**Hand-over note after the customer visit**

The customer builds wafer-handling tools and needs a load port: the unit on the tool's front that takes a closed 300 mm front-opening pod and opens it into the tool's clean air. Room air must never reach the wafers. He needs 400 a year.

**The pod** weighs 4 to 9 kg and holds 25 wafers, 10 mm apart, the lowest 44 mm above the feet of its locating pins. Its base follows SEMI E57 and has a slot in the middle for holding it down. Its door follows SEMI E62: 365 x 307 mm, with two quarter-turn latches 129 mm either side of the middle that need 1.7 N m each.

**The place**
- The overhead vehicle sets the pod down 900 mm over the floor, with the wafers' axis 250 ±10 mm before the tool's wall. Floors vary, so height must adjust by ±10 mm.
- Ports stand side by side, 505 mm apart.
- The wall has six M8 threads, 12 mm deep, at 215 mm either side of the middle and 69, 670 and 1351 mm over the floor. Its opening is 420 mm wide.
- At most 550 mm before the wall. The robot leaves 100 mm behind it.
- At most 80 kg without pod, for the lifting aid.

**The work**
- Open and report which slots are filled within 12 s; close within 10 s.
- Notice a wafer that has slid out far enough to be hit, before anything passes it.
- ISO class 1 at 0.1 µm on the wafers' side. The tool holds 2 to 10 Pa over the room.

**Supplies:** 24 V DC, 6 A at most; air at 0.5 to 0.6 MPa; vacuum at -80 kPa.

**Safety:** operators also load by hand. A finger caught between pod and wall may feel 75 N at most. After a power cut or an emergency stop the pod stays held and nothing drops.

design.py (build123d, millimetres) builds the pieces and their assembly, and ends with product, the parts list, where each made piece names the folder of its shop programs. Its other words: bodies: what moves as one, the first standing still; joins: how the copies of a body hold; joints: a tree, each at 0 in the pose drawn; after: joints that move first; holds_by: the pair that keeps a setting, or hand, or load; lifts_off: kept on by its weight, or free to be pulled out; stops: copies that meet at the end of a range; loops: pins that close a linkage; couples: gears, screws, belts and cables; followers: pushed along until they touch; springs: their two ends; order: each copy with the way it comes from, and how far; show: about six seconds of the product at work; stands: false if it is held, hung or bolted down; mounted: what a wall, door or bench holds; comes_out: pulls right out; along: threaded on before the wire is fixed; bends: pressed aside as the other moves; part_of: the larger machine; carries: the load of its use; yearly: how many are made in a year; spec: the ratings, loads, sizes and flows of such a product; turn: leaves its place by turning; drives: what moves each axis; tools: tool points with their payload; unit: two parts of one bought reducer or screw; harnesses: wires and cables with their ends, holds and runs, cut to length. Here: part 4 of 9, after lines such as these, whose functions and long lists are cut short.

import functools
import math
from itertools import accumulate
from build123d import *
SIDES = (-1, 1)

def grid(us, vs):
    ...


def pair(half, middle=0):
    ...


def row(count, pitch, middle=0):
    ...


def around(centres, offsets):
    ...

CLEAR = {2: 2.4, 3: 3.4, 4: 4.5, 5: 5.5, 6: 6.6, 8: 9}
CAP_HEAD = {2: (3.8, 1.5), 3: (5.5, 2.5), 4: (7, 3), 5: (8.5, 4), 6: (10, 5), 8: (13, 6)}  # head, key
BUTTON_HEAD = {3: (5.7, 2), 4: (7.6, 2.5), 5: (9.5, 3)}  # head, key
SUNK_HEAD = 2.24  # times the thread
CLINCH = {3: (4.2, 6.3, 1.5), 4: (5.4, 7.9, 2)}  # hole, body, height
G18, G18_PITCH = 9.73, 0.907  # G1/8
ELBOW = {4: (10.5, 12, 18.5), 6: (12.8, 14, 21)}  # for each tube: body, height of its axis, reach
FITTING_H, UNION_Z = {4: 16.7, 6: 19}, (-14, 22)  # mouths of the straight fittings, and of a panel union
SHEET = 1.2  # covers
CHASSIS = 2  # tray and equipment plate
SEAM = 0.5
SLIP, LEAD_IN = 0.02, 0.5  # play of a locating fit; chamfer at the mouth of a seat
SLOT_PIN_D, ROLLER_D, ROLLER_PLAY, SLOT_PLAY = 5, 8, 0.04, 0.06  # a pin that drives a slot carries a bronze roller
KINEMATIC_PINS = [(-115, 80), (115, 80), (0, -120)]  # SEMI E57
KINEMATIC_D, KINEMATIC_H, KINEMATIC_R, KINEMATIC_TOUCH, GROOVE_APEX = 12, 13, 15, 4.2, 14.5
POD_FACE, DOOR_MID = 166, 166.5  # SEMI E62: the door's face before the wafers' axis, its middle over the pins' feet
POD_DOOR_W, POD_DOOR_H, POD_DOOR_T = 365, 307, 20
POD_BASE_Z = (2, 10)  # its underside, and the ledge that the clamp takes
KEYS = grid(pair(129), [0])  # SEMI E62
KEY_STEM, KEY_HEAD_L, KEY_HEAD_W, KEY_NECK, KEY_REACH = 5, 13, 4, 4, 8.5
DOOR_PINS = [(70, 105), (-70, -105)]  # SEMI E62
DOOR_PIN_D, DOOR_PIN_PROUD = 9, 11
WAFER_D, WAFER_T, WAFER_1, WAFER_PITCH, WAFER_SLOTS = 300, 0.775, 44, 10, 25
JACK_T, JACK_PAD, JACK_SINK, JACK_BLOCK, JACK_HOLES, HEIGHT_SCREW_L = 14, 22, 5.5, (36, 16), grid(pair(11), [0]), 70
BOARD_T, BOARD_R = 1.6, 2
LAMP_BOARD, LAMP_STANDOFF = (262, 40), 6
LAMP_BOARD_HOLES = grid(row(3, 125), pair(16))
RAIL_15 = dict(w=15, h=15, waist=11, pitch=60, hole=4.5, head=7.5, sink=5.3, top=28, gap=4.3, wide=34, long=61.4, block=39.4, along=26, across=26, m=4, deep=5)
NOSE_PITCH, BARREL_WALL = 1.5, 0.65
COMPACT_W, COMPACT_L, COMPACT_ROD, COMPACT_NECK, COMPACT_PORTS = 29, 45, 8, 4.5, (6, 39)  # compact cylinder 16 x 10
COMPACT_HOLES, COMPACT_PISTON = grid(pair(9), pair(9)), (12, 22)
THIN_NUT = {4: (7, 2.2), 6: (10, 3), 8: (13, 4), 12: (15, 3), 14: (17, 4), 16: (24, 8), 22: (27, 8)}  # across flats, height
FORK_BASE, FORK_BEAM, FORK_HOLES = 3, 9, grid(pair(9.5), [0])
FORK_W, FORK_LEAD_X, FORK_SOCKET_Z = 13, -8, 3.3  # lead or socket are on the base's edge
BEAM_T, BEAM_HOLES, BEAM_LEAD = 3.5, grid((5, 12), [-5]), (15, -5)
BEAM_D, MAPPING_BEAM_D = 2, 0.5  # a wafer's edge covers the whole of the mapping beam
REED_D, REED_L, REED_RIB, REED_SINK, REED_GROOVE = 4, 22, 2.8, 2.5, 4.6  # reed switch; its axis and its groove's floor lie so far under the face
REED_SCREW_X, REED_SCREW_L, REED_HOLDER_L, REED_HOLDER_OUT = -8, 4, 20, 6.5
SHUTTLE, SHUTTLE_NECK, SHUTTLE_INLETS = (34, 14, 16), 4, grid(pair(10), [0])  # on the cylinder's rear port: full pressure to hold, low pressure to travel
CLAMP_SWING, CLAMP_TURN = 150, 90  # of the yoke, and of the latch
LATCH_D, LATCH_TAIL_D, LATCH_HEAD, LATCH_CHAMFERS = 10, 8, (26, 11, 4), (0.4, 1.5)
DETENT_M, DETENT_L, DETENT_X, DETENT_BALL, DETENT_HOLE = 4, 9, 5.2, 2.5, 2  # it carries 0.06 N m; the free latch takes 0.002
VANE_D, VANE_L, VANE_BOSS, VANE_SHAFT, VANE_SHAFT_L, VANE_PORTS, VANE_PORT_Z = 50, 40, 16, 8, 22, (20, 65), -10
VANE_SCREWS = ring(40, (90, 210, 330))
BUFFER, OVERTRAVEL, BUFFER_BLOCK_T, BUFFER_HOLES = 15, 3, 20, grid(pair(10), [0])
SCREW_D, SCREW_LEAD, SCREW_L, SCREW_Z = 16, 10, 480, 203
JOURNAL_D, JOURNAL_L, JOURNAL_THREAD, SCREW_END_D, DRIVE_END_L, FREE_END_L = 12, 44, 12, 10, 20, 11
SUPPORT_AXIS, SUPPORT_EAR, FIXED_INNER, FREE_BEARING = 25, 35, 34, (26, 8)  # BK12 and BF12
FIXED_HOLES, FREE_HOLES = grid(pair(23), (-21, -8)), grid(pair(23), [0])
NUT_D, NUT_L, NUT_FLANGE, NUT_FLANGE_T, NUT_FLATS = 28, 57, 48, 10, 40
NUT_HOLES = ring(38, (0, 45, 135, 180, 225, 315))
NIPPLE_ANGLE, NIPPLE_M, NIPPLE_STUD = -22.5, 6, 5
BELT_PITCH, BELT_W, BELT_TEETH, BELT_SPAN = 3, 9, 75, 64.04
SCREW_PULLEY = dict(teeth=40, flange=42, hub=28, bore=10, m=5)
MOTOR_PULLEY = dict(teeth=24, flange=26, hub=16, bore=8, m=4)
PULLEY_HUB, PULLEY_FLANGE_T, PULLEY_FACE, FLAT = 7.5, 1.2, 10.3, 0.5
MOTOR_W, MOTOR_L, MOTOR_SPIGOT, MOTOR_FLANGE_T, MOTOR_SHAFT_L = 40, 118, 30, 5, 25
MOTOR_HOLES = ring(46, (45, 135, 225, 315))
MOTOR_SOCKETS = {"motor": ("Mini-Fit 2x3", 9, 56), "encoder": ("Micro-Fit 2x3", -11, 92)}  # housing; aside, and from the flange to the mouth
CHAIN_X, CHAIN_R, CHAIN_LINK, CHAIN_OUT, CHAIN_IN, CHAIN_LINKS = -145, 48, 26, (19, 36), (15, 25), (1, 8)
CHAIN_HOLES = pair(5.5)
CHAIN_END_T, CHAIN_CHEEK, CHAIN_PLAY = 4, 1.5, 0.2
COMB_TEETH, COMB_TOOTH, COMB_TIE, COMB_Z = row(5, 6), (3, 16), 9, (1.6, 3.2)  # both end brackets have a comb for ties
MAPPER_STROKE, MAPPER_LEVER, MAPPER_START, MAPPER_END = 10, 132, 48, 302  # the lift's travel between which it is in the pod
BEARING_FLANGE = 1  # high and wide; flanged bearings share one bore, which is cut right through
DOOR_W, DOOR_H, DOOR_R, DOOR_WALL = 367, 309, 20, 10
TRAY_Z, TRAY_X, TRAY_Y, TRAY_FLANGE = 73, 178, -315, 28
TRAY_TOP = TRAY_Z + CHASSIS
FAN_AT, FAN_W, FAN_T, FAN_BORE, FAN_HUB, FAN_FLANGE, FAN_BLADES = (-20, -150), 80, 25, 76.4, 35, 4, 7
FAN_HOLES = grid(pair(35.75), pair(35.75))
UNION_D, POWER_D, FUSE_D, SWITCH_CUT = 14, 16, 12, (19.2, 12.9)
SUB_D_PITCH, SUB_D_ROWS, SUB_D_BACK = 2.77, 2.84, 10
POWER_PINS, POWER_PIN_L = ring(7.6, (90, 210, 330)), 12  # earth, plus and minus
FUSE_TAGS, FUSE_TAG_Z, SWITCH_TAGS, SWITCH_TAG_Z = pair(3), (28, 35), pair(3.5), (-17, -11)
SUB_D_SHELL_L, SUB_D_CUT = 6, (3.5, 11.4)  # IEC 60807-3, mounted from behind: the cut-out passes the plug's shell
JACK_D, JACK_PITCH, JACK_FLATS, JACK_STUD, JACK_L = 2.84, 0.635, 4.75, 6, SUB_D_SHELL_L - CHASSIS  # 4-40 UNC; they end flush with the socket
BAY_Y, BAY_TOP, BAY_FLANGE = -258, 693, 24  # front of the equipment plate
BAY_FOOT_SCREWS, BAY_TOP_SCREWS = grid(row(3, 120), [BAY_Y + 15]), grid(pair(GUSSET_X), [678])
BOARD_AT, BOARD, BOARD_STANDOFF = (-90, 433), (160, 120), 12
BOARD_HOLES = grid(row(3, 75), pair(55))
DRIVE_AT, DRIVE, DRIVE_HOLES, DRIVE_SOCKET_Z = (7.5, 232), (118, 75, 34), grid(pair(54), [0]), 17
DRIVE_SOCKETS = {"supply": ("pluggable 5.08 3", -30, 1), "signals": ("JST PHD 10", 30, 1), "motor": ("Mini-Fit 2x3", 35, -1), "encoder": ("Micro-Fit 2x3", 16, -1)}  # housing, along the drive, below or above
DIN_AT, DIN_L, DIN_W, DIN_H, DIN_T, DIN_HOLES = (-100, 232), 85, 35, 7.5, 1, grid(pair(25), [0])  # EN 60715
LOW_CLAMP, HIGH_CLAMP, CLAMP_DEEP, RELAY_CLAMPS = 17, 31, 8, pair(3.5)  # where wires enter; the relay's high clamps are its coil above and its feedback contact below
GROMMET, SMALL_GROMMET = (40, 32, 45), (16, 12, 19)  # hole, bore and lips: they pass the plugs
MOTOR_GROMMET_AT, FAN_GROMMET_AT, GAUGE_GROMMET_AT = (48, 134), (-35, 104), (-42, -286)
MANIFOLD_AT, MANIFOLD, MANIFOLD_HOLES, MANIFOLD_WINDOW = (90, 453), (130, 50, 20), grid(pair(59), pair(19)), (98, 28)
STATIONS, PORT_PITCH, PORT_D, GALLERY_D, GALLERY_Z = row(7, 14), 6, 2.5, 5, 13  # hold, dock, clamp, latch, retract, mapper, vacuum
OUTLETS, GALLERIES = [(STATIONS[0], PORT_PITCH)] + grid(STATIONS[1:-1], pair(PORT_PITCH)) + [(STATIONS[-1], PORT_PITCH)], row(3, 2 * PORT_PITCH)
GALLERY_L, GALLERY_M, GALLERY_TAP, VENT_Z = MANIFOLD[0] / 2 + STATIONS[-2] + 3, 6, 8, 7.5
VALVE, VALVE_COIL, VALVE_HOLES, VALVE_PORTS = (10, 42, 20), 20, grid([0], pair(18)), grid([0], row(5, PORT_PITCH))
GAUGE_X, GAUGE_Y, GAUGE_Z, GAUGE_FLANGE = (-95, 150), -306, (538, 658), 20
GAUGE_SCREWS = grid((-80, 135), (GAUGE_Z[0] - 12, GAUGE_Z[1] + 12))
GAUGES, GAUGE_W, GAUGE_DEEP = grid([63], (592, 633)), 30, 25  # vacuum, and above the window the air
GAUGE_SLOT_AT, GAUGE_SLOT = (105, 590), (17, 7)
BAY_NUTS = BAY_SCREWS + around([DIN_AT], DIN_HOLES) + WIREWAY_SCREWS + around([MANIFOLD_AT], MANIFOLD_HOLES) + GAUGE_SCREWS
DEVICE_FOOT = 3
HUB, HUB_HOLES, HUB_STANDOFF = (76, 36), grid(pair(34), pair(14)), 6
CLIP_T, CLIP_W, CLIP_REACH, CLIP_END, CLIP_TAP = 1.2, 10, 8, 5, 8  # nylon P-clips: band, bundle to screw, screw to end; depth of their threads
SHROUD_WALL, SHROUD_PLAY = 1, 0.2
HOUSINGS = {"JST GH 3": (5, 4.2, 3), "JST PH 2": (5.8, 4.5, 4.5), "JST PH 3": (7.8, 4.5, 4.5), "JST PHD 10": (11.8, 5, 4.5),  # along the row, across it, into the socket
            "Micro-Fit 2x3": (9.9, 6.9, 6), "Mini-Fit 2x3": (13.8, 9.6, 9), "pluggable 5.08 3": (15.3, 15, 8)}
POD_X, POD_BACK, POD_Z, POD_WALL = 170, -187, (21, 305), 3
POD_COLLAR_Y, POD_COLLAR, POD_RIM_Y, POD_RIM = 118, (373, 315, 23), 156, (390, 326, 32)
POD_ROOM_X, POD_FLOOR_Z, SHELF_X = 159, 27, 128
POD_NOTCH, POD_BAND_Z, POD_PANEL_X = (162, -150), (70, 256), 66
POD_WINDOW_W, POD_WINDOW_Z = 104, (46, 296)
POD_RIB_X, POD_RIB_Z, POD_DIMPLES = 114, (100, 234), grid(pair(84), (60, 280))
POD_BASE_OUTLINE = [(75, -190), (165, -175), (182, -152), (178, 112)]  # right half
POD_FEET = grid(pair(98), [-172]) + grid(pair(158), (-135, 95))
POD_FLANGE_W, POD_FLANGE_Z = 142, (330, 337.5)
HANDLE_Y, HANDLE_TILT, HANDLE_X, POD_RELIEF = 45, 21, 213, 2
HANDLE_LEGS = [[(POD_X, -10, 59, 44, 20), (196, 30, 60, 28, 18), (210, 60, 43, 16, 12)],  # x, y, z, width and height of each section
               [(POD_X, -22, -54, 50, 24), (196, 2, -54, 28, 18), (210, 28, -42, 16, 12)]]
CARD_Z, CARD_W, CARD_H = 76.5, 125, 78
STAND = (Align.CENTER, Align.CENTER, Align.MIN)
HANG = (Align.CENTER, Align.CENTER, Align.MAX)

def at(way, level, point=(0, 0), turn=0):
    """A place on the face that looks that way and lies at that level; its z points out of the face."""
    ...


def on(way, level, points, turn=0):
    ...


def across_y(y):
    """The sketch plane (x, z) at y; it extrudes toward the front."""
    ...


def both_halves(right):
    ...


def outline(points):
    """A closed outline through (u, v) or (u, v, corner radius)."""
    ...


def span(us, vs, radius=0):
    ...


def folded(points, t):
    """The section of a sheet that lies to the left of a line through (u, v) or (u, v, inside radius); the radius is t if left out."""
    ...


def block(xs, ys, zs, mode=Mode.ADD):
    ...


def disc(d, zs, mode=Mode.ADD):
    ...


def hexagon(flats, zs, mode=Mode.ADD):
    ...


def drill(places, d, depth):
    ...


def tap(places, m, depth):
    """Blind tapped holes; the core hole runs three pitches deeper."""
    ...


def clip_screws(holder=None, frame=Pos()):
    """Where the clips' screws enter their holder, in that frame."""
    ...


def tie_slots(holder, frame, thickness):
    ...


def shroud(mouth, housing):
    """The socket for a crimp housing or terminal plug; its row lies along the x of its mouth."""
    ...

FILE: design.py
def make_equipment_plate():
    with BuildPart() as plate:
        with BuildSketch(Plane.YZ):
            add(folded([(0, BAY_TOP), (0, TRAY_TOP), (BAY_FLANGE, TRAY_TOP)], CHASSIS))
        extrude(amount=TRAY_X, both=True)
        with BuildSketch(Plane.XZ):
            with Locations(MANIFOLD_AT):
                RectangleRounded(*MANIFOLD_WINDOW, 4)
        extrude(amount=-CHASSIS, mode=Mode.SUBTRACT)
        drill([at("-Y", 0, MOTOR_GROMMET_AT)], GROMMET[0], CHASSIS)
        drill([at("-Y", 0, FAN_GROMMET_AT)], SMALL_GROMMET[0], CHASSIS)
        tie_slots("Equipment plate", Pos(0, BAY_Y, 0), CHASSIS)
        drill(on("-Y", 0, BAY_NUTS) + clip_screws("Equipment plate", Pos(0, BAY_Y, 0)), CLINCH[4][0], CHASSIS)
        drill(on("-Y", 0, around([BOARD_AT], BOARD_HOLES)), CLINCH[3][0], CHASSIS)
        drill(on("-Y", 0, BAY_TOP_SCREWS), CLEAR[5], CHASSIS)
        drill(on("-Z", TRAY_TOP, around([(0, -BAY_Y)], BAY_FOOT_SCREWS)), CLEAR[4], CHASSIS)
    return plate.part


def make_gauge_panel():  # the dark ground behind the window
    (low, high), out = GAUGE_Z, GAUGE_Y - BAY_Y
    with BuildPart() as panel:
        with BuildSketch(Plane.YZ.offset(GAUGE_X[0])):
            add(folded([(-SHEET, high + GAUGE_FLANGE), (-SHEET, high), (out, high), (out, low), (-SHEET, low), (-SHEET, low - GAUGE_FLANGE)], SHEET))
        extrude(amount=GAUGE_X[1] - GAUGE_X[0])
        with BuildSketch(across_y(out)):
            with Locations(*GAUGES):
                Rectangle(GAUGE_W + 0.2, GAUGE_W + 0.2)
            with Locations(GAUGE_SLOT_AT):
                RectangleRounded(*GAUGE_SLOT, 1)
        extrude(amount=-SHEET, mode=Mode.SUBTRACT)
        drill(on("+Y", 0, GAUGE_SCREWS), 5, SHEET)
        drill([Pos(0, -BAY_Y, 0) * at("-Z", low, GAUGE_GROMMET_AT)], SMALL_GROMMET[0], SHEET)
        tie_slots("Gauge panel", Pos(0, BAY_Y, 0), SHEET)
    return panel.part


def cup_vent():
    return at("+Y", MANIFOLD[1] / 2, (STATIONS[-1], VENT_Z))


def vacuum_port():
    return at("-Y", -MANIFOLD[1] / 2, (STATIONS[-1], VENT_Z))


def lower_exhaust():  # out of the way of the supply's elbow; that gallery's end is plugged
    return at("-Y", -MANIFOLD[1] / 2, (sum(STATIONS[1:3]) / 2, GALLERY_Z))


def make_manifold():  # supply and two exhaust galleries serve six valves; the seventh joins the cups to the vacuum or to a vent of their own
    length, width, thick = MANIFOLD
    with BuildPart() as manifold:
        Box(*MANIFOLD, align=STAND)
        drill(on("-X", -length / 2, grid(GALLERIES, [GALLERY_Z])), GALLERY_D, GALLERY_L)
        tap(on("-X", -length / 2, grid(GALLERIES, [GALLERY_Z])), GALLERY_M, GALLERY_TAP)
        drill([lower_exhaust()], GALLERY_D, width / 2 + GALLERIES[0])
        tap([lower_exhaust()], GALLERY_M, GALLERY_TAP)
        drill(on("+Z", thick, grid(STATIONS[:1], GALLERIES[1:]) + grid(STATIONS[1:-1], GALLERIES)), PORT_D, thick - GALLERY_Z)
        drill(on("+Z", thick, OUTLETS), PORT_D, thick)
        tap(on("-Z", 0, OUTLETS), 5, 5.5)
        drill([at("+X", length / 2, (PORT_PITCH, GALLERY_Z))], 3, length / 2 - STATIONS[-1] + 2)  # to the vacuum switch
        tap([at("+X", length / 2, (PORT_PITCH, GALLERY_Z))], 5, 5.5)
        drill(on("+Z", thick, grid(STATIONS[-1:], GALLERIES[1:])), PORT_D, thick - VENT_Z)  # vacuum and vent, either side of the cups' port
        drill([vacuum_port()], 3, width / 2 + 1.5)
        tap([vacuum_port()], 5, 5.5)
        drill([cup_vent()], 3, width / 2 - GALLERIES[-1] + 1.5)
        tap([cup_vent()], GALLERY_M, GALLERY_TAP)
        tap(on("+Z", thick, around(grid(STATIONS, [0]), VALVE_HOLES)), 2, 6)
        drill(on("+Z", thick, MANIFOLD_HOLES), CLEAR[4], thick)
    return manifold.part


def bare_board(size, holes):
    with BuildPart() as board:
        with BuildSketch():
            RectangleRounded(*size, BOARD_R)
        extrude(amount=BOARD_T)
        drill(on("+Z", BOARD_T, holes), 3.2, BOARD_T)
    return board.part


def make_controller_board():
    return bare_board(BOARD, BOARD_HOLES)


def make_lamp_board():
    return bare_board(LAMP_BOARD, LAMP_BOARD_HOLES)


def make_sensor_hub():
    return bare_board(HUB, HUB_HOLES)


# ---- The pod and its wafers: the load
def make_pod_shell():
    (low, high), (band_low, band_high) = POD_Z, POD_BAND_Z
    with BuildPart() as shell:
        with BuildSketch(across_y(POD_COLLAR_Y)):
            add(span(pair(POD_X), POD_Z, 9))
        extrude(amount=POD_COLLAR_Y - POD_BACK)
        fillet(shell.faces().sort_by(Axis.Y)[0].edges(), 5)
        for y, (w, h, r) in ((POD_COLLAR_Y, POD_COLLAR), (POD_RIM_Y, POD_RIM)):  # door frame and its rim
            with BuildSketch(across_y(y)):
                add(span(pair(w / 2), pair(h / 2, DOOR_MID), r))
            extrude(amount=y - POD_FACE + SEAM)
            fillet(shell.faces().filter_by(Plane.XZ).filter_by_position(Axis.Y, y - 0.1, y + 0.1)[0].outer_wire().edges(), 4)
        for side in SIDES:
            for zs in ((low, band_low), (band_high, high)):  # notched corners
                block((side * POD_NOTCH[0], side * POD_X), (POD_BACK, POD_NOTCH[1]), zs, Mode.SUBTRACT)
            with BuildSketch(Plane.YZ.offset(side * POD_X)):  # sunk fields of the side wall
                add(outline([(-128, high), (-101, 274, 6), (103, 270), (103, 237), (-11, 236, 4), (-11, 193), (-122, 193, 6), (-122, 142, 6), (-11, 142), (-11, 96, 4), (103, 93),
                             (103, 63), (-110, 59, 6), (-110, low), (POD_COLLAR_Y, low), (POD_COLLAR_Y, high)]))
                with Locations((-81, 239)):
                    Circle(21)
                    Circle(16, mode=Mode.SUBTRACT)
                    Circle(8)
            extrude(amount=-side * POD_RELIEF, mode=Mode.SUBTRACT)
            for (x, y, z, wide, tall), *_ in HANDLE_LEGS:  # the handle's seats
                block((side * (x - POD_RELIEF), side * x), pair(wide / 2, y), pair(tall / 2, DOOR_MID + z))
            block(pair(1.5, side * POD_PANEL_X), (POD_BACK, POD_BACK + 1.5), POD_Z, Mode.SUBTRACT)  # seams of the window's panel
            block(pair(2, side * POD_RIB_X), (POD_BACK - 2.5, POD_BACK), POD_RIB_Z)
            for z in row(4, (POD_RIB_Z[1] - POD_RIB_Z[0] - 6) / 3, sum(POD_RIB_Z) / 2):
                block(pair(3.5, side * POD_RIB_X), (POD_BACK - 3, POD_BACK), pair(3, z))
            with BuildSketch(Plane.YZ.offset(side * 108)):  # ramps on the roof
                add(outline([(-165, high), (62, high), (62, high + 7)]))
            extrude(amount=5, both=True)
        drill(on("-Y", POD_BACK, POD_DIMPLES), 19, 1.5)
        with Locations(*on("-Y", POD_BACK, POD_DIMPLES)):
            Cylinder(4, 1.5, align=HANG)
        # the room, the door's seat and the window
        block(pair(POD_ROOM_X), (POD_BACK + POD_WALL, POD_FACE), (POD_FLOOR_Z, high - POD_WALL), Mode.SUBTRACT)
        with BuildSketch(across_y(POD_FACE)):
            add(span(pair(POD_DOOR_W / 2 + 0.2), pair(POD_DOOR_H / 2 + 0.2, DOOR_MID), DOOR_R - 0.8))
        extrude(amount=POD_DOOR_T, mode=Mode.SUBTRACT)
        block(pair(POD_WINDOW_W / 2), (POD_BACK, POD_BACK + POD_WALL), POD_WINDOW_Z, Mode.SUBTRACT)
        with BuildSketch(*[Plane.XY.offset(WAFER_1 + WAFER_PITCH * k) for k in range(WAFER_SLOTS)]):  # shelves
            for side in SIDES:
                add(outline([(side * POD_ROOM_X, 60), (side * SHELF_X, 45), (side * SHELF_X, -105), (side * POD_ROOM_X, -120)]))
        extrude(amount=-2.5)
    return shell.part


def make_pod_window():
    with BuildPart() as window:
        block(pair(POD_WINDOW_W / 2), (0, POD_WALL), POD_WINDOW_Z)
    return window.part


def make_pod_base():
    low, high = POD_BASE_Z
    with BuildPart() as base:
        with BuildSketch(Plane.XY.offset(low)):
            add(outline([(*p, 8) for p in both_halves(POD_BASE_OUTLINE)]))
            RectangleRounded(LATCH_HEAD[1] + 3, LATCH_HEAD[0] + 4, 3, mode=Mode.SUBTRACT)  # for the clamp
        extrude(amount=high - low)
        with BuildSketch(Plane.XY.offset(high)):
            with Locations(*POD_FEET):
                Circle(10)
            add(span(pair(30), (-176, -168)))
            for side in SIDES:
                add(span((side * 150, side * 176), pair(2, -45)))
        extrude(amount=POD_Z[0] - high)
        for x, y in KINEMATIC_PINS:  # SEMI E57: radial V grooves
            groove = Plane((0.95 * x, 0.95 * y, 0), (y, -x, 0), (-x, -y, 0))
            with BuildSketch(groove):
                add(span(pair(16), (low, GROOVE_APEX + 3)))
            extrude(amount=26, both=True)
            with BuildSketch(groove):
                add(outline([(-GROOVE_APEX, 0), (GROOVE_APEX, 0), (0, GROOVE_APEX)]))
            extrude(amount=23, both=True, mode=Mode.SUBTRACT)
    return base.part


def make_pod_flange():
    low, high = POD_FLANGE_Z
    with BuildPart() as flange:
        with BuildSketch(Plane.XY.offset(low)) as top:
            Rectangle(POD_FLANGE_W, POD_FLANGE_W)
            chamfer(top.vertices(), 12)
            with PolarLocations(POD_FLANGE_W / 2, 4):
                Rectangle(9, 9, rotation=45, mode=Mode.SUBTRACT)
        extrude(amount=high - low)
        with BuildSketch(Plane.XY.offset(POD_Z[1])):  # ribbed neck
            RectangleRounded(76, 92, 4)
            with GridLocations(1, 28, 1, 4):
                Rectangle(84, 4)
        extrude(amount=low - POD_Z[1])
        block(pair(27), pair(46), (low - 10, low - 2), Mode.SUBTRACT)
        with Locations((0, 0, high)):
            Cone(11, 17.5, 6.5, align=HANG, mode=Mode.SUBTRACT)
    return flange.part


def make_pod_right_handle():
    with BuildPart() as handle:
        with Locations(Pos(HANDLE_X - 5, HANDLE_Y, 0) * Rot(-HANDLE_TILT, 0, 0)):
            Box(10, 20, 100)
        fillet(handle.edges(), 3)
        for leg in HANDLE_LEGS:
            for x, y, z, wide, high in leg:
                with BuildSketch(Plane.YZ.offset(x)):
                    add(span(pair(wide / 2, y), pair(high / 2, z), 3))
            loft(ruled=True)
    return handle.part


def make_pod_left_handle():
    return mirror(make_pod_right_handle(), Plane.YZ)


def make_pod_card_holder():
    x, z = CARD_W / 2, CARD_H / 2
    with BuildPart() as holder:
        with BuildSketch():
            add(outline(both_halves([(x - 5, -z, 5), (x, 18 - z), (x, z, 4), (45, z, 3), (40, z - 4.5)])))
            with Locations((0, -z - 165)):
                Circle(170, mode=Mode.SUBTRACT)
            with Locations(*grid(pair(x - 4), (25, -9))):
                Rectangle(3, 16, mode=Mode.SUBTRACT)
            with Locations(*grid(pair(x - 2), [8.5])):
                Rectangle(5, 12, mode=Mode.SUBTRACT)
        extrude(amount=2.5)
        with BuildSketch(Plane.XY.offset(2.5)):  # the card's frame and lips
            add(outline(both_halves([(49, -33, 2), (49, 32), (45, 32), (45, 11), (38, 6), (38, -30)])))
        extrude(amount=3.5)
        with Locations((0, 52, 2.5)):  # thumb hollow
            Cone(36, 43, 1.2, align=HANG, mode=Mode.SUBTRACT)
        block(pair(2), pair(4, -16), (0, 2.5), Mode.SUBTRACT)
    return holder.part


def make_pod_door():
    with BuildPart() as door:
        with BuildSketch(Plane.XZ):
            RectangleRounded(POD_DOOR_W, POD_DOOR_H, DOOR_R - 1)
        extrude(amount=POD_DOOR_T)
        with BuildSketch(Plane.XZ):
            with Locations(*KEYS):
                Rectangle(5.3, 14)
            with Locations(DOOR_PINS[0]):
                Circle(DOOR_PIN_D / 2 + 0.15)
            with Locations(DOOR_PINS[1]):
                SlotCenterToCenter(2, DOOR_PIN_D + 0.3, rotation=math.degrees(math.atan2(DOOR_PINS[0][1], DOOR_PINS[0][0])))
        extrude(amount=DOOR_PIN_PROUD + 1, mode=Mode.SUBTRACT)
        drill(on("+Y", 0.2 - KEY_NECK, KEYS), KEY_HEAD_L + 3, DOOR_PIN_PROUD + 1.2 - KEY_NECK)
        block(pair(48), (-POD_DOOR_T, -9), pair(135), Mode.SUBTRACT)  # room for the wafers' edges
        with Locations(*[(0, -12, WAFER_1 + WAFER_PITCH * k - DOOR_MID) for k in range(WAFER_SLOTS)]):  # retainer
            Box(44, 6, 4)
    return door.part


def make_wafer():
    with BuildPart() as wafer:
        with BuildSketch():
            Circle(WAFER_D / 2)
            with Locations((0, -WAFER_D / 2)):
                Rectangle(math.sqrt(2), math.sqrt(2), rotation=45, mode=Mode.SUBTRACT)
        extrude(amount=WAFER_T)
    return wafer.part


# ---- Standard parts
@functools.cache
def make_cap_screw(m, length):  # ISO 4762
    head, key = CAP_HEAD[m]
    with BuildPart() as screw:
        disc(head, (0, m))
        chamfer(screw.edges().sort_by(Axis.Z)[-1], m / 10)
        disc(m, (-length, 0))
        hexagon(key, (0.45 * m, m), Mode.SUBTRACT)
    return screw.part


@functools.cache
def make_button_screw(m, length):  # ISO 7380
    head, key = BUTTON_HEAD[m]
    rim, crown = (head / 2, 0.08 * m), (0.4 * m, 0.55 * m)
    with BuildPart() as screw:
        with BuildSketch(Plane.XZ):
            with BuildLine():
                Polyline(crown, (0, crown[1]), (0, -length), (m / 2, -length), (m / 2, 0), (head / 2, 0), rim)
                RadiusArc(rim, crown, -1.1 * m)
            make_face()
        revolve(axis=Axis.Z)
        hexagon(key, (0.2 * m, crown[1]), Mode.SUBTRACT)
    return screw.part


@functools.cache
def make_sunk_screw(m, length):  # ISO 10642
    with BuildPart() as screw:
        Cone(m / 2, SUNK_HEAD * m / 2, (SUNK_HEAD - 1) * m / 2, align=HANG)
        disc(m, (-length, 0))
        hexagon(BUTTON_HEAD[m][1], (-0.4 * m, 0), Mode.SUBTRACT)
    return screw.part


@functools.cache
def make_set_screw(m, length):  # ISO 4026
    with BuildPart() as screw:
        disc(m, (-length, 0))
        chamfer(screw.edges().sort_by(Axis.Z)[0], 0.12 * m)
        hexagon(m / 2, (-2, 0), Mode.SUBTRACT)
    return screw.part


def make_height_screw():  # ISO 4017 M6, threaded to the head
    with BuildPart() as screw:
        hexagon(10, (0, 4))
        disc(6, (-HEIGHT_SCREW_L, 0))
        chamfer(screw.edges().sort_by(Axis.Z)[0], 0.6)
    return screw.part


@functools.cache
def make_nut(m, flats, height):
    with BuildPart() as nut:
        hexagon(flats, (0, height))
        Hole(m / 2)
    return nut.part


def make_thin_nut(m):
    return make_nut(m, *THIN_NUT[m])


def make_pivot_nut():  # ISO 7040 M8
    with BuildPart() as nut:
        hexagon(13, (0, 6.8))
        disc(12, (6.8, 9.2))
        Hole(4)
    return nut.part


@functools.cache
def make_tube(bore, outside, length):  # washers, bushes, bearing rings and coil springs
    with BuildPart() as tube:
        disc(outside, (0, length))
        Hole(bore / 2)
    return tube.part


def make_roller(length):  # ISO 2795
    return make_tube(SLOT_PIN_D + ROLLER_PLAY, ROLLER_D, length)


def make_inner_ring(bearing):
    bore, inner, _, width = bearing
    return make_tube(bore, inner, width)


def make_outer_ring(bearing):
    _, inner, outside, width = bearing
    with BuildPart() as race:
        disc(outside, (0, width))
        disc(outside + 2 * BEARING_FLANGE, (0, BEARING_FLANGE))
        Hole(inner / 2 + 0.1)
    return race.part


@functools.cache
def make_dowel(d, length):  # ISO 2338
    with BuildPart() as dowel:
        disc(d, (0, length))
        chamfer(dowel.edges().filter_by(GeomType.CIRCLE), d / 10)
    return dowel.part


@functools.cache
def make_clinch_nut(m):
    hole, body, height = CLINCH[m]
    with BuildPart() as nut:
        disc(body, (0, height))
        disc(hole, (-0.9, 0))
        Hole(m / 2)
    return nut.part


@functools.cache
def make_standoff(m, length):  # male-female; the stud is two diameters long
    with BuildPart() as standoff:
        hexagon(CAP_HEAD[m][0], (0, length))
        disc(m, (-2 * m, 0))
        drill([at("+Z", length)], m, min(length - 1, 2 * m))
    return standoff.part


# ---- Bought units
def rail_section(guide, play):
    w, waist, h = guide["w"] / 2 + play, guide["waist"] / 2 + play, guide["h"]
    return Plane.YZ * outline(both_halves([(w, -play), (w, 0.45 * h), (waist, 0.58 * h), (waist, 0.68 * h), (w, 0.8 * h), (w, h + play)]))


def make_rail(guide, length):
    with BuildPart() as rail:
        extrude(rail_section(guide, 0), length / 2, both=True)
        with Locations(*on("+Z", guide["h"], grid(row((length - 12) // guide["pitch"] + 1, guide["pitch"]), [0]))):
            CounterBoreHole(guide["hole"] / 2, guide["head"] / 2, guide["sink"])
    return rail.part


def carriage_holes(guide):
    return on("+Z", guide["top"], grid(pair(guide["along"] / 2), pair(guide["across"] / 2)))


def make_carriage(guide):
    with BuildPart() as carriage:
        block(pair(guide["block"] / 2), pair(guide["wide"] / 2), (guide["gap"], guide["top"]))
        block(pair(guide["long"] / 2), pair(guide["wide"] / 2 - 0.5), (guide["gap"], guide["top"] - 1))  # end caps and wipers
        extrude(rail_section(guide, 0.15), guide["long"], both=True, mode=Mode.SUBTRACT)
        drill(carriage_holes(guide), guide["m"], guide["deep"])
        if guide is RAIL_15:  # grease nipple
            with Locations(at("+X", guide["long"] / 2, (0, guide["top"] - 5.5))):
                Cylinder(2.5, 2, align=STAND)
                Cone(2, 1.2, 5, align=STAND)
        else:  # oil holes
            drill([at(way, side * guide["long"] / 2, (0, guide["top"] - 3)) for way, side in (("-X", -1), ("+X", 1))], 1.5, 3)
    return carriage.part


def cylinder_ports(size):
    return on("+Y", size["d"] / 2, grid([0], (-size["cap"] / 2, size["cap"] / 2 - size["dead"] - size["stroke"])))


def reed_grooves(places, length):
    """Round grooves along the x of each place."""
    with Locations(*each(places, [at("+X", 0, (0, -REED_SINK))])):
        Cylinder(REED_D / 2 + SLIP, length, mode=Mode.SUBTRACT)
    with Locations(*places):
        Box(length, REED_RIB + 0.2, REED_GROOVE, align=HANG, mode=Mode.SUBTRACT)


def make_reed_sensor():  # its lead leaves toward +x; its set screw lifts it against the groove's lips
    with BuildPart() as switch:
        Box(REED_L, REED_RIB, REED_SINK, align=HANG)
        with Locations(at("+X", 0, (0, -REED_SINK))):
            Cylinder(REED_D / 2, REED_L)
        drill([Pos(REED_SCREW_X, 0, 0)], 2, REED_GROOVE)
    return switch.part


def reed_out(size):
    return size["bore"] / 2 + REED_HOLDER_OUT


def make_reed_holder(size):  # springs over the barrel of a round cylinder
    barrel = size["bore"] / 2 + BARREL_WALL
    with BuildPart() as holder:
        with BuildSketch(Plane.YZ):
            add(span(pair(3.5), (-reed_out(size), 0), 1))
            with Locations((0, -reed_out(size))):
                Circle(barrel + CLIP_T)
                Circle(barrel - 0.1, mode=Mode.SUBTRACT)
                Rectangle(1.6 * barrel, 2 * barrel, align=(Align.CENTER, Align.MAX), mode=Mode.SUBTRACT)
        extrude(amount=REED_HOLDER_L / 2, both=True)
        reed_grooves([Pos()], REED_HOLDER_L)
    return holder.part


def barrel_reeds(size, stroke, spare=0):
    """Over the piston's magnet at both ends of the stroke that is used; their leads face each other."""
    home = spare - size["dead"] / 2 - size["stroke"]
    return [at("+Y", reed_out(size), (0, home), -90), at("+Y", reed_out(size), (0, home + stroke), 90)]


def make_round_cylinder(size):
    end, cap, barrel = -size["dead"] - size["stroke"], size["cap"], size["bore"] + 2 * BARREL_WALL
    with BuildPart() as body:
        disc(size["d"], (-cap, 0))
        disc(size["d"], (end, end + cap))
        disc(barrel, (end, 0))
        disc(size["nose"], (0, size["nose_l"]))
        disc(size["bore"], (end + cap, -cap), Mode.SUBTRACT)
        disc(size["rod"] + 0.2, (-cap, size["nose_l"]), Mode.SUBTRACT)
        drill(cylinder_ports(size), size["port"], 6.5 if size["port"] == G18 else 5)
    return body.part


def make_round_cylinder_rod(size):
    low = size["cap"] - size["dead"] - size["stroke"]
    with BuildPart() as rod:
        disc(size["bore"] - 0.2, (low, -size["cap"] - size["stroke"]))
        disc(size["rod"], (low, size["neck"] + size["thread"]))
        chamfer(rod.edges().sort_by(Axis.Z)[-1], 0.6)
    return rod.part


def compact_ports():
    return on("-Y", -COMPACT_W / 2, grid([0], COMPACT_PORTS))


def compact_reeds():
    home = sum(COMPACT_PISTON) / 2
    return on("+X", COMPACT_W / 2, zip(pair(4), (home, home + MAPPER_STROKE)), 180)  # both in the rear face, where their leads have room


def make_mapper_cylinder():
    low, high = COMPACT_PISTON
    with BuildPart() as body:
        with BuildSketch():
            RectangleRounded(COMPACT_W, COMPACT_W, 3)
        extrude(amount=COMPACT_L)
        reed_grooves(compact_reeds(), 2 * COMPACT_L)
        drill(on("-Z", 0, COMPACT_HOLES), 4, 9)
        drill(compact_ports(), 5, 4.5)
        disc(16, (low, high + MAPPER_STROKE), Mode.SUBTRACT)
        disc(COMPACT_ROD + 0.2, (low, COMPACT_L), Mode.SUBTRACT)
    return body.part


def make_mapper_rod():
    with BuildPart() as rod:
        disc(15.8, COMPACT_PISTON)
        disc(COMPACT_ROD, (COMPACT_PISTON[1], COMPACT_L + COMPACT_NECK))
        drill([at("+Z", COMPACT_L + COMPACT_NECK)], 4, 10)
    return rod.part


def vane_ports():
    return [Rot(0, 0, angle) * at("+X", VANE_D / 2, (0, VANE_PORT_Z), -40) for angle in VANE_PORTS]


def vane_reeds():
    return [Rot(0, 0, angle) * at("+X", VANE_D / 2, (0, -VANE_L / 2)) for angle in pair(CLAMP_SWING / 2, 180)]


def make_clamp_actuator():
    with BuildPart() as case:
        disc(VANE_D, (-VANE_L, 0))
        disc(VANE_BOSS - 2 * SLIP, (0, 4.5))
        disc(VANE_SHAFT + 0.1, (4 - VANE_L, 4.5), Mode.SUBTRACT)
        drill(on("+Z", 0, VANE_SCREWS), 4, 8)
        drill(vane_ports(), 5, 5)
        reed_grooves(vane_reeds(), VANE_L)
    return case.part


def make_clamp_shaft():
    with BuildPart() as shaft:
        disc(VANE_SHAFT - SLIP, (5 - VANE_L, VANE_SHAFT_L))
        block((VANE_SHAFT / 2 - FLAT, VANE_SHAFT), pair(VANE_SHAFT), (6, VANE_SHAFT_L), Mode.SUBTRACT)
    return shaft.part


def make_detent_body():  # its nose is on z = 0
    with BuildPart() as body:
        disc(DETENT_M, (0, DETENT_L))
        drill([at("-Z", 0)], DETENT_BALL + 2 * SLIP, DETENT_BALL)
        block(pair(0.3), pair(DETENT_M), (DETENT_L - 1, DETENT_L), Mode.SUBTRACT)
    return body.part


def make_detent_ball():
    with BuildPart() as ball:
        Sphere(DETENT_BALL / 2)
    return ball.part


def make_ball_screw():
    end = -JOURNAL_L - DRIVE_END_L
    with BuildPart() as screw:
        disc(SCREW_D, (0, SCREW_L))
        disc(JOURNAL_D, (-JOURNAL_L, 0))
        disc(SCREW_END_D, (end, SCREW_L + FREE_BEARING[1]))
        disc(SCREW_END_D - 0.4, (SCREW_L, SCREW_L + FREE_END_L))  # circlip groove
        disc(SCREW_END_D, (SCREW_L + FREE_BEARING[1] + 1.1, SCREW_L + FREE_END_L))
        block((SCREW_END_D / 2 - FLAT, SCREW_END_D), pair(SCREW_END_D), (end, -JOURNAL_L), Mode.SUBTRACT)
    return screw.part


def nut_port():
    return Rot(0, 0, NIPPLE_ANGLE) * at("+X", NUT_FLANGE / 2, (0, -NUT_FLANGE_T / 2))


def make_grease_nipple():  # DIN 71412 A
    with BuildPart() as nipple:
        with BuildSketch(Plane.XZ):
            add(outline([(0, 3), (3, 3), (2.3, 6.5), (3.25, 8.5, 1.5), (2, 10.5), (0, 10.5)]))
        revolve(axis=Axis.Z)
        hexagon(7, (0, 3))
        disc(NIPPLE_M, (-NIPPLE_STUD, 0))
    return nipple.part


def make_ball_nut():
    with BuildPart() as nut:
        disc(NUT_FLANGE, (-NUT_FLANGE_T, 0))
        block(pair(NUT_FLANGE), pair(NUT_FLATS / 2), (-NUT_FLANGE_T, 0), Mode.INTERSECT)
        disc(NUT_D, (0, NUT_L - NUT_FLANGE_T))
        Hole(SCREW_D / 2)
        drill(on("+Z", 0, NUT_HOLES), CLEAR[5], NUT_FLANGE_T)
        drill([nut_port()], NIPPLE_M, NIPPLE_STUD + 1)
        drill([nut_port()], 2, NUT_FLANGE / 2)
    return nut.part


def support_section():
    return outline(both_halves([(30, -SUPPORT_AXIS), (30, SUPPORT_EAR - SUPPORT_AXIS), (17.5, SUPPORT_EAR - SUPPORT_AXIS), (17.5, 43 - SUPPORT_AXIS)]))


def make_fixed_support():
    with BuildPart() as housing:
        extrude(Plane.XY.offset(-2) * support_section(), -25)
        block(pair(16.5), pair(16.5), (-32, -27))
        Hole(9.95)
        drill(on("-Y", -SUPPORT_AXIS, FIXED_HOLES), CLEAR[6], SUPPORT_EAR)
    return housing.part


def make_free_support():
    with BuildPart() as housing:
        extrude(support_section(), 10, both=True)
        Hole(FREE_BEARING[0] / 2 + 0.03)
        drill(on("-Y", -SUPPORT_AXIS, FREE_HOLES), CLEAR[6], SUPPORT_EAR)
    return housing.part


def make_fixed_bearing():  # collars and inner rings
    with BuildPart() as inner:
        disc(19.8, (-FIXED_INNER, 0))
        Hole(JOURNAL_D / 2)
    return inner.part


def make_free_bearing():
    outside, width = FREE_BEARING
    with BuildPart() as bearing:
        disc(outside, pair(width / 2))
        chamfer(bearing.edges().filter_by(GeomType.CIRCLE), 0.4)
        with Locations(*[(0, 0, z) for z in pair(width / 2)]):  # shields
            Torus((outside + SCREW_END_D) / 4, 1.3, mode=Mode.SUBTRACT)
        Hole(SCREW_END_D / 2)
    return bearing.part

def make_screw_lock_nut():
    with BuildPart() as nut:
        disc(17, (0, 0.5))
        disc(22, (0.5, 8))
        Hole(JOURNAL_D / 2)
        with PolarLocations(11, 4):
            Box(4, 3, 8, align=STAND, mode=Mode.SUBTRACT)
    return nut.part


def make_circlip():
    with BuildPart() as clip:
        disc(13.2, (0, 1))
        block((4, 8.2), pair(3.5), (0, 1))
        Hole(SCREW_END_D / 2 - 0.2)
        block((0, 9), pair(0.5), (0, 1), Mode.SUBTRACT)
        drill(on("+Z", 1, grid([6.5], pair(2))), 1.5, 1)
    return clip.part


def motor_socket(name):  # its mouth looks toward the flange
    housing, x, mouth = MOTOR_SOCKETS[name]
    return at("+Z", -mouth, (x, MOTOR_W / 2 + SHROUD_WALL + SHROUD_PLAY + HOUSINGS[housing][1] / 2))


def make_lift_motor():
    with BuildPart() as case:
        Box(MOTOR_W, MOTOR_W, MOTOR_L - 11, align=HANG)
        chamfer(case.edges().filter_by(Axis.Z), 2.4)
        drill(on("+Z", -MOTOR_FLANGE_T, MOTOR_HOLES), 9, MOTOR_L)
        disc(36, (-MOTOR_L, 11 - MOTOR_L))  # encoder
        disc(MOTOR_SPIGOT - SLIP, (0, 2.5))
        for name, (housing, *_) in MOTOR_SOCKETS.items():  # power with brake, and encoder
            shroud(motor_socket(name), housing)
        drill(on("+Z", 0, MOTOR_HOLES), CLEAR[4], MOTOR_FLANGE_T)
        disc(MOTOR_PULLEY["bore"] + 0.2, (-65, 2.5), Mode.SUBTRACT)
    return case.part


def make_motor_shaft():
    d = MOTOR_PULLEY["bore"]
    with BuildPart() as shaft:
        disc(d, (-62, MOTOR_SHAFT_L))
        block((d / 2 - FLAT, d), pair(d), (6, MOTOR_SHAFT_L), Mode.SUBTRACT)
    return shaft.part


def pitch_radius(pulley):
    return pulley["teeth"] * BELT_PITCH / (2 * math.pi)


def pulley_screws(pulley, length):
    """Where the two set screws' tops lie: the first bears on the shaft's flat."""
    return [at("+X", pulley["bore"] / 2 - FLAT + length, (0, PULLEY_HUB / 2)), at("+Y", pulley["bore"] / 2 + length, (0, PULLEY_HUB / 2))]


def pulley_holes(pulley):
    return [at(way, pulley["hub"] / 2, (0, PULLEY_HUB / 2)) for way in ("+X", "+Y")]


def make_pulley(pulley):
    tip, start = pitch_radius(pulley) - 0.38, PULLEY_HUB + PULLEY_FLANGE_T
    with BuildPart() as wheel:
        with BuildSketch(Plane.XY.offset(start)):
            Circle(tip)
            with PolarLocations(tip - 0.2, pulley["teeth"]):
                Circle(1.1, mode=Mode.SUBTRACT)
        extrude(amount=PULLEY_FACE)
        disc(pulley["hub"], (0, PULLEY_HUB))
        for z in (PULLEY_HUB, start + PULLEY_FACE):
            disc(pulley["flange"], (z, z + PULLEY_FLANGE_T))
        Hole(pulley["bore"] / 2)
        drill(pulley_holes(pulley), pulley["m"], pulley["hub"] / 2)
    return wheel.part


def belt_point(s, h):
    """The point s along the belt, clockwise from where it leaves the screw's pulley, and h outside its pitch line."""
    r1, r2 = pitch_radius(SCREW_PULLEY), pitch_radius(MOTOR_PULLEY)
    a = math.asin((r1 - r2) / BELT_SPAN)
    run, wrap = BELT_SPAN * math.cos(a), r2 * (math.pi - 2 * a)
    if s < run:
        return (r1 + h) * math.sin(a) + s * math.cos(a), (r1 + h) * math.cos(a) - s * math.sin(a)
    if s < run + wrap:
        t = math.pi / 2 - a - (s - run) / r2
        return BELT_SPAN + (r2 + h) * math.cos(t), (r2 + h) * math.sin(t)
    if s < 2 * run + wrap:
        s -= run + wrap
        return BELT_SPAN + (r2 + h) * math.sin(a) - s * math.cos(a), -(r2 + h) * math.cos(a) - s * math.sin(a)
    t = a - math.pi / 2 - (s - 2 * run - wrap) / r1
    return (r1 + h) * math.cos(t), (r1 + h) * math.sin(t)


def mesh_angle(tooth, centre):
    """How far a pulley is turned for one of its grooves to take that tooth of the belt."""
    x, y = belt_point((tooth + 0.5) * BELT_PITCH, 0)
    return math.degrees(math.atan2(y, x - centre))


def make_timing_belt():
    tooth = [(-1.05, -0.39), (-0.75, -1.15), (-0.3, -1.53), (0.3, -1.53), (0.75, -1.15), (1.05, -0.39)]
    r1, r2 = pitch_radius(SCREW_PULLEY) + 0.8, pitch_radius(MOTOR_PULLEY) + 0.8
    a = math.asin((r1 - r2) / BELT_SPAN)
    (x1, y1), (x2, y2) = (r1 * math.sin(a), r1 * math.cos(a)), (BELT_SPAN + r2 * math.sin(a), r2 * math.cos(a))
    with BuildPart() as belt:
        with BuildSketch():
            with BuildLine():
                Line((x1, y1), (x2, y2))
                ThreePointArc((x2, y2), (BELT_SPAN + r2, 0), (x2, -y2))
                Line((x2, -y2), (x1, -y1))
                ThreePointArc((x1, -y1), (-r1, 0), (x1, y1))
            make_face()
            Polygon(*[belt_point((k + 0.5) * BELT_PITCH + s, h) for k in range(BELT_TEETH) for s, h in tooth], align=None, mode=Mode.SUBTRACT)
        extrude(amount=BELT_W / 2, both=True)
    return belt.part


def make_buffer():
    with BuildPart() as buffer:
        disc(BUFFER, (0, BUFFER))
        disc(4, (-10, 0))
    return buffer.part


def chain_band(high):
    """The side view of the chain: the fixed run lies on z = 0, the loop hangs toward -y."""
    middle, (fixed, moving) = CHAIN_OUT[0] / 2 + CHAIN_R, [CHAIN_LINK * (links + 1) for links in CHAIN_LINKS]
    with BuildSketch(Plane.YZ) as band:
        with Locations((0, middle)):
            Circle(CHAIN_R + high / 2)
            Circle(CHAIN_R - high / 2, mode=Mode.SUBTRACT)
        add(span((0, 2 * CHAIN_R), (0, 2 * middle)), mode=Mode.SUBTRACT)
        add(span((0, fixed), pair(high / 2, middle - CHAIN_R)))
        add(span((0, moving), pair(high / 2, middle + CHAIN_R)))
    return band.sketch


def comb(root, way, seat=0):
    """The teeth of an end bracket, from its edge at y = root on, for a chain that lies on z = seat; a tie goes round a tooth, whose head keeps it on."""
    (wide, long), (low, high) = COMB_TOOTH, [seat + z for z in COMB_Z]
    block(pair(COMB_TEETH[-1] + wide / 2), pair(2, root), (0, COMB_Z[0]))
    block(pair(COMB_TEETH[-1] + wide / 2), (root + way * CHAIN_PLAY, root + way * 3), (0, high))
    for x in COMB_TEETH:
        block(pair(wide / 2, x), (root + way * CHAIN_PLAY, root + way * long), (low, high))
        block(pair(wide / 2 + 0.7, x), (root + way * (long - 2), root + way * long), (low, high))


def make_drag_chain():
    (high, wide), wall, end = CHAIN_OUT, (CHAIN_OUT[0] - CHAIN_IN[0]) / 2, CHAIN_LINK * (CHAIN_LINKS[0] + 0.5)
    runs = [Pos(0, CHAIN_LINK * k, side * CHAIN_R) for side, links in zip(SIDES, CHAIN_LINKS) for k in range(links + 1)]
    pivots = each([Pos(0, 0, high / 2 + CHAIN_R)], runs + [Rot(angle, 0, 0) * Pos(0, 0, CHAIN_R) for angle in range(30, 180, 30)])
    with BuildPart() as chain:
        extrude(chain_band(high), wide / 2, both=True)
        extrude(chain_band(CHAIN_IN[0]), CHAIN_IN[1] / 2, both=True, mode=Mode.SUBTRACT)
        with Locations(*pivots):
            Box(CHAIN_IN[1], CHAIN_LINK / 2, high + 2, mode=Mode.SUBTRACT)  # between the cross bars
            with Locations(*[(0, 0, z) for z in pair(high / 2)]):
                Box(wide, 1.5, 10, mode=Mode.SUBTRACT)  # between the links
        drill(each(pivots, [at("-X", -wide / 2), at("+X", wide / 2)]), 6, 1)
        block(pair(CHAIN_IN[1] / 2), pair(CHAIN_LINK / 2, end), (wall, high), Mode.SUBTRACT)
        drill(on("-Z", 0, grid(CHAIN_HOLES, [end])), CLEAR[3], wall)
        comb(end + CHAIN_LINK / 2, 1)
    return chain.part


def make_chain_end():  # its cheeks take the last link of the moving run
    inside = CHAIN_OUT[1] / 2 + CHAIN_PLAY
    with BuildPart() as end:
        Box(2 * (inside + CHAIN_CHEEK), CHAIN_LINK, CHAIN_END_T + CHAIN_OUT[0], align=STAND)
        fillet(end.edges().filter_by(Axis.X).group_by(Axis.Z)[-1], 9)
        block(pair(inside), pair(CHAIN_LINK), (CHAIN_END_T, CHAIN_END_T + CHAIN_OUT[0]), Mode.SUBTRACT)
        with Locations(*on("+Z", CHAIN_END_T, grid(CHAIN_HOLES, [0]))):
            CounterBoreHole(CLEAR[3] / 2, 3.25, CHAIN_END_T / 2)
        comb(-CHAIN_LINK / 2, -1, CHAIN_END_T + CHAIN_PLAY)
    return end.part


def fork_socket():
    return at("+Y", FORK_W / 2, (0, FORK_SOCKET_Z))


@functools.cache
def make_slot_sensor(plug=False):
    with BuildPart() as sensor:
        Box(26, FORK_W, FORK_BASE, align=STAND)
        Box(13, 6.4, FORK_BEAM + 4, align=STAND)
        block(pair(2.5), pair(4), (FORK_BASE + 0.5, FORK_BEAM + 4), Mode.SUBTRACT)
        drill(on("+Z", FORK_BASE, FORK_HOLES), 3.2, FORK_BASE)
        if plug:
            shroud(fork_socket(), "JST GH 3")
    return sensor.part


@functools.cache
def make_beam_sensor(aperture=BEAM_D, hole=2.2):  # looks along +y from its origin
    with BuildPart() as sensor:
        block((-4, BEAM_LEAD[0]), (2 * BEAM_LEAD[1], 0), pair(BEAM_T / 2))
        drill([at("+Y", 0)], aperture, 0.5)
        drill(on("+Z", BEAM_T / 2, BEAM_HOLES), hole, BEAM_T)
    return sensor.part


def make_fan_frame():
    with BuildPart() as frame:
        with BuildSketch(Plane.XY, Plane.XY.offset(FAN_T - FAN_FLANGE)):
            RectangleRounded(FAN_W, FAN_W, 3.5)
        extrude(amount=FAN_FLANGE)
        disc(FAN_W - 0.4, (0, FAN_T))
        with Locations(*FAN_HOLES):
            Cylinder(3.5, FAN_T, align=STAND)
        disc(FAN_BORE, (0, FAN_T), Mode.SUBTRACT)
        disc(FAN_HUB, (0, 3))
        disc(8, (3, 15))  # bearing tube
        Box(FAN_BORE + 1, 4, 3, align=STAND)
        Box(4, FAN_BORE + 1, 3, align=STAND)
        drill(on("+Z", FAN_T, FAN_HOLES), 4.3, FAN_T)
    return frame.part


def make_fan_rotor():
    with BuildPart() as rotor:
        disc(FAN_HUB, (3.4, FAN_T - 0.5))
        for k in range(FAN_BLADES):
            with BuildSketch(Plane(Rot(0, 0, 360 * k / FAN_BLADES) * at("+X", FAN_HUB / 2 - 4, (0, 14), 50))):
                Rectangle(24, 1.2)
            extrude(amount=22.5)
        disc(8.2, (3, 15.2), Mode.SUBTRACT)
    return rotor.part


@functools.cache
def make_elbow(thread, tube, throttle=False):  # the tube goes in from +x
    flats, stud = (13, 6) if thread == G18 else (8, 4)
    body, axis, reach = ELBOW[tube]
    with BuildPart() as elbow:
        disc(thread, (-stud, 0))
        hexagon(flats, (0, 4))
        disc(7.8, (4, axis))
        with Locations(at("+X", -body / 2, (0, axis))):
            Cylinder(body / 2, reach + body / 2, align=STAND)
        if throttle:
            disc(5, (axis, axis + 11))  # needle's knob
        drill([at("+X", reach, (0, axis))], tube, 15)
        drill([at("+X", reach, (0, axis))], PORT_D + 0.5, reach + 2)
        disc(PORT_D, (-stud, axis), Mode.SUBTRACT)
    return elbow.part


@functools.cache
def make_port_regulator():  # a throttle elbow whose head holds a relieving regulator; its check valve lets the air back out
    axis = ELBOW[4][1]
    with BuildPart() as regulator:
        add(make_elbow(5, 4, True))
        disc(15, (axis + 3, 38))
        hexagon(10, (38, 41))  # lock nut
        disc(9, (41, 48))
    return regulator.part


def shuttle_inlets():
    return on("+Z", SHUTTLE_NECK + SHUTTLE[2], SHUTTLE_INLETS, -90)


def make_shuttle_valve():  # passes the higher of two pressures
    with BuildPart() as valve:
        with Locations((0, 0, SHUTTLE_NECK)):
            Box(*SHUTTLE, align=STAND)
        hexagon(13, (0, SHUTTLE_NECK))
        disc(G18, (-6, 0))
        drill(shuttle_inlets(), 5, 5)
        drill(shuttle_inlets(), PORT_D, SHUTTLE[2] / 2)
        with Locations(at("+X", 0, (0, SHUTTLE_NECK + SHUTTLE[2] / 2))):
            Cylinder(2, SHUTTLE[0] - 8, mode=Mode.SUBTRACT)
        disc(PORT_D, (-6, SHUTTLE_NECK + SHUTTLE[2] / 2), Mode.SUBTRACT)
    return valve.part


@functools.cache
def make_fitting(thread, tube):
    flats, height = tube + 6, FITTING_H[tube]
    with BuildPart() as fitting:
        disc(thread, (1 - thread, 0))
        hexagon(flats, (0, 4))
        disc(flats - 0.2, (4, height))
        drill([at("+Z", height)], tube, height - 2)
        Hole(thread / 4)
    return fitting.part


def make_silencer():
    with BuildPart() as silencer:
        disc(6, (-5, 0))
        hexagon(8, (0, 3))
        disc(7.5, (3, 15))
        disc(3, (-5, 13), Mode.SUBTRACT)
    return silencer.part


def make_union():  # the flange lies on z = 0, the barrel goes through the panel toward +z
    with BuildPart() as union:
        hexagon(17, (-4, 0))
        disc(UNION_D, (0, 16))
        disc(12, UNION_Z)
        drill([at("+Z", UNION_Z[1]), at("-Z", UNION_Z[0])], 6, 16)
        Hole(2)
    return union.part


def make_power_socket():  # GX16
    with BuildPart() as socket:
        disc(19, (-2.5, 0))
        disc(POWER_D, (-7.5, 11.5))
        disc(13.2, (2, 11.5), Mode.SUBTRACT)
        with Locations(*on("+Z", -POWER_PIN_L, POWER_PINS)):
            Cylinder(1, 21, align=STAND)
    return socket.part


def make_fuse_holder():
    with BuildPart() as holder:
        disc(15, (-9, 0))
        disc(FUSE_D, (0, 10))
        disc(10.5, (10, 28))
        for x in FUSE_TAGS:
            block(pair(0.25, x), pair(1.4), FUSE_TAG_Z)
    return holder.part


def make_power_switch():
    with BuildPart() as switch:
        Box(21, 15, 2, align=STAND)
        Box(19, 12.7, 11, align=HANG)
        with BuildSketch(Plane.XZ):
            add(outline([(-8, 2), (8, 2), (8, 5)]))  # rocker
            add(outline(both_halves([(9.4, -8), (10.1, -CHASSIS)])))  # barbs
        extrude(amount=5, both=True)
        for x in SWITCH_TAGS:
            block(pair(0.4, x), pair(2.4), SWITCH_TAG_Z)
    return switch.part


def jack_holes(size):
    return on("-Z", 0, grid(pair(size["holes"] / 2), [0]))


def make_sub_d(size):  # the flange lies behind the panel on z = 0, the shell looks to -z
    with BuildPart() as body:
        Box(size["holes"] + 6, 12.5, 5, align=STAND)
        with BuildSketch(Plane.XY.offset(-SUB_D_SHELL_L)):
            RectangleRounded(size["shell"], 8.4, 2)
        extrude(amount=SUB_D_SHELL_L + SUB_D_BACK)
        drill(jack_holes(size), JACK_D, 5)
    return body.part


def make_jack_screw():
    with BuildPart() as screw:
        hexagon(JACK_FLATS, (0, JACK_L))
        disc(JACK_D, (-JACK_STUD, 0))
        drill([at("+Z", JACK_L)], JACK_D, JACK_L - 1)
    return screw.part


def drive_socket(name):
    _, x, side = DRIVE_SOCKETS[name]
    return at("+Y" if side > 0 else "-Y", side * (DRIVE[1] / 2 + 3), (x, DRIVE_SOCKET_Z))


def make_servo_drive():
    length, width, height = DRIVE
    with BuildPart() as drive:
        Box(length, width, DEVICE_FOOT, align=STAND)
        Box(length - 20, width, height, align=STAND)
        with Locations(*on("+Z", height, grid(row(12, 7.5), [0]))):  # cooling fins
            Box(5, width, 8, align=HANG, mode=Mode.SUBTRACT)
        for name, (housing, *_) in DRIVE_SOCKETS.items():
            shroud(drive_socket(name), housing)
        drill(on("+Z", DEVICE_FOOT, DRIVE_HOLES), CLEAR[4], DEVICE_FOOT)
    return drive.part


def make_din_rail():  # EN 60715, 35 x 7.5
    with BuildPart() as rail:
        with BuildSketch(Plane.YZ):
            add(folded(both_halves([(-DIN_W / 2, DIN_H - DIN_T), (-13.5, DIN_H - DIN_T, 0.8), (-13.5, 0, 0.8)]), DIN_T))
        extrude(amount=DIN_L / 2, both=True)
        drill(on("-Z", 0, DIN_HOLES), CLEAR[4], DIN_T)
    return rail.part


def rail_module(size, shoulder, nose, clamps=()):
    """A case whose lips take the rail's flanges. Each clamp (x, height) has a wire's entry in both ends and a screw's funnel over it."""
    width, length, height = size
    with BuildSketch(Plane.YZ) as side:
        add(outline(both_halves([(DIN_W / 2 + 0.1, DIN_H), (DIN_W / 2 + 0.1, DIN_H - DIN_T), (DIN_W / 2 - 1.5, DIN_H - DIN_T), (DIN_W / 2 - 1.5, 2), (length / 2, 2),
                                 (length / 2, shoulder, 2), (nose / 2, shoulder), (nose / 2, height, 1)])))
    extrude(side.sketch, width / 2, both=True)
    for x, z in clamps:
        drill([at("-Y", -length / 2, (x, z)), at("+Y", length / 2, (x, z))], 4, CLAMP_DEEP)
        drill(on("+Z", height, grid([x], pair(length / 2 - (5 if z == LOW_CLAMP else 12)))), 3.6, height - shoulder + 3)
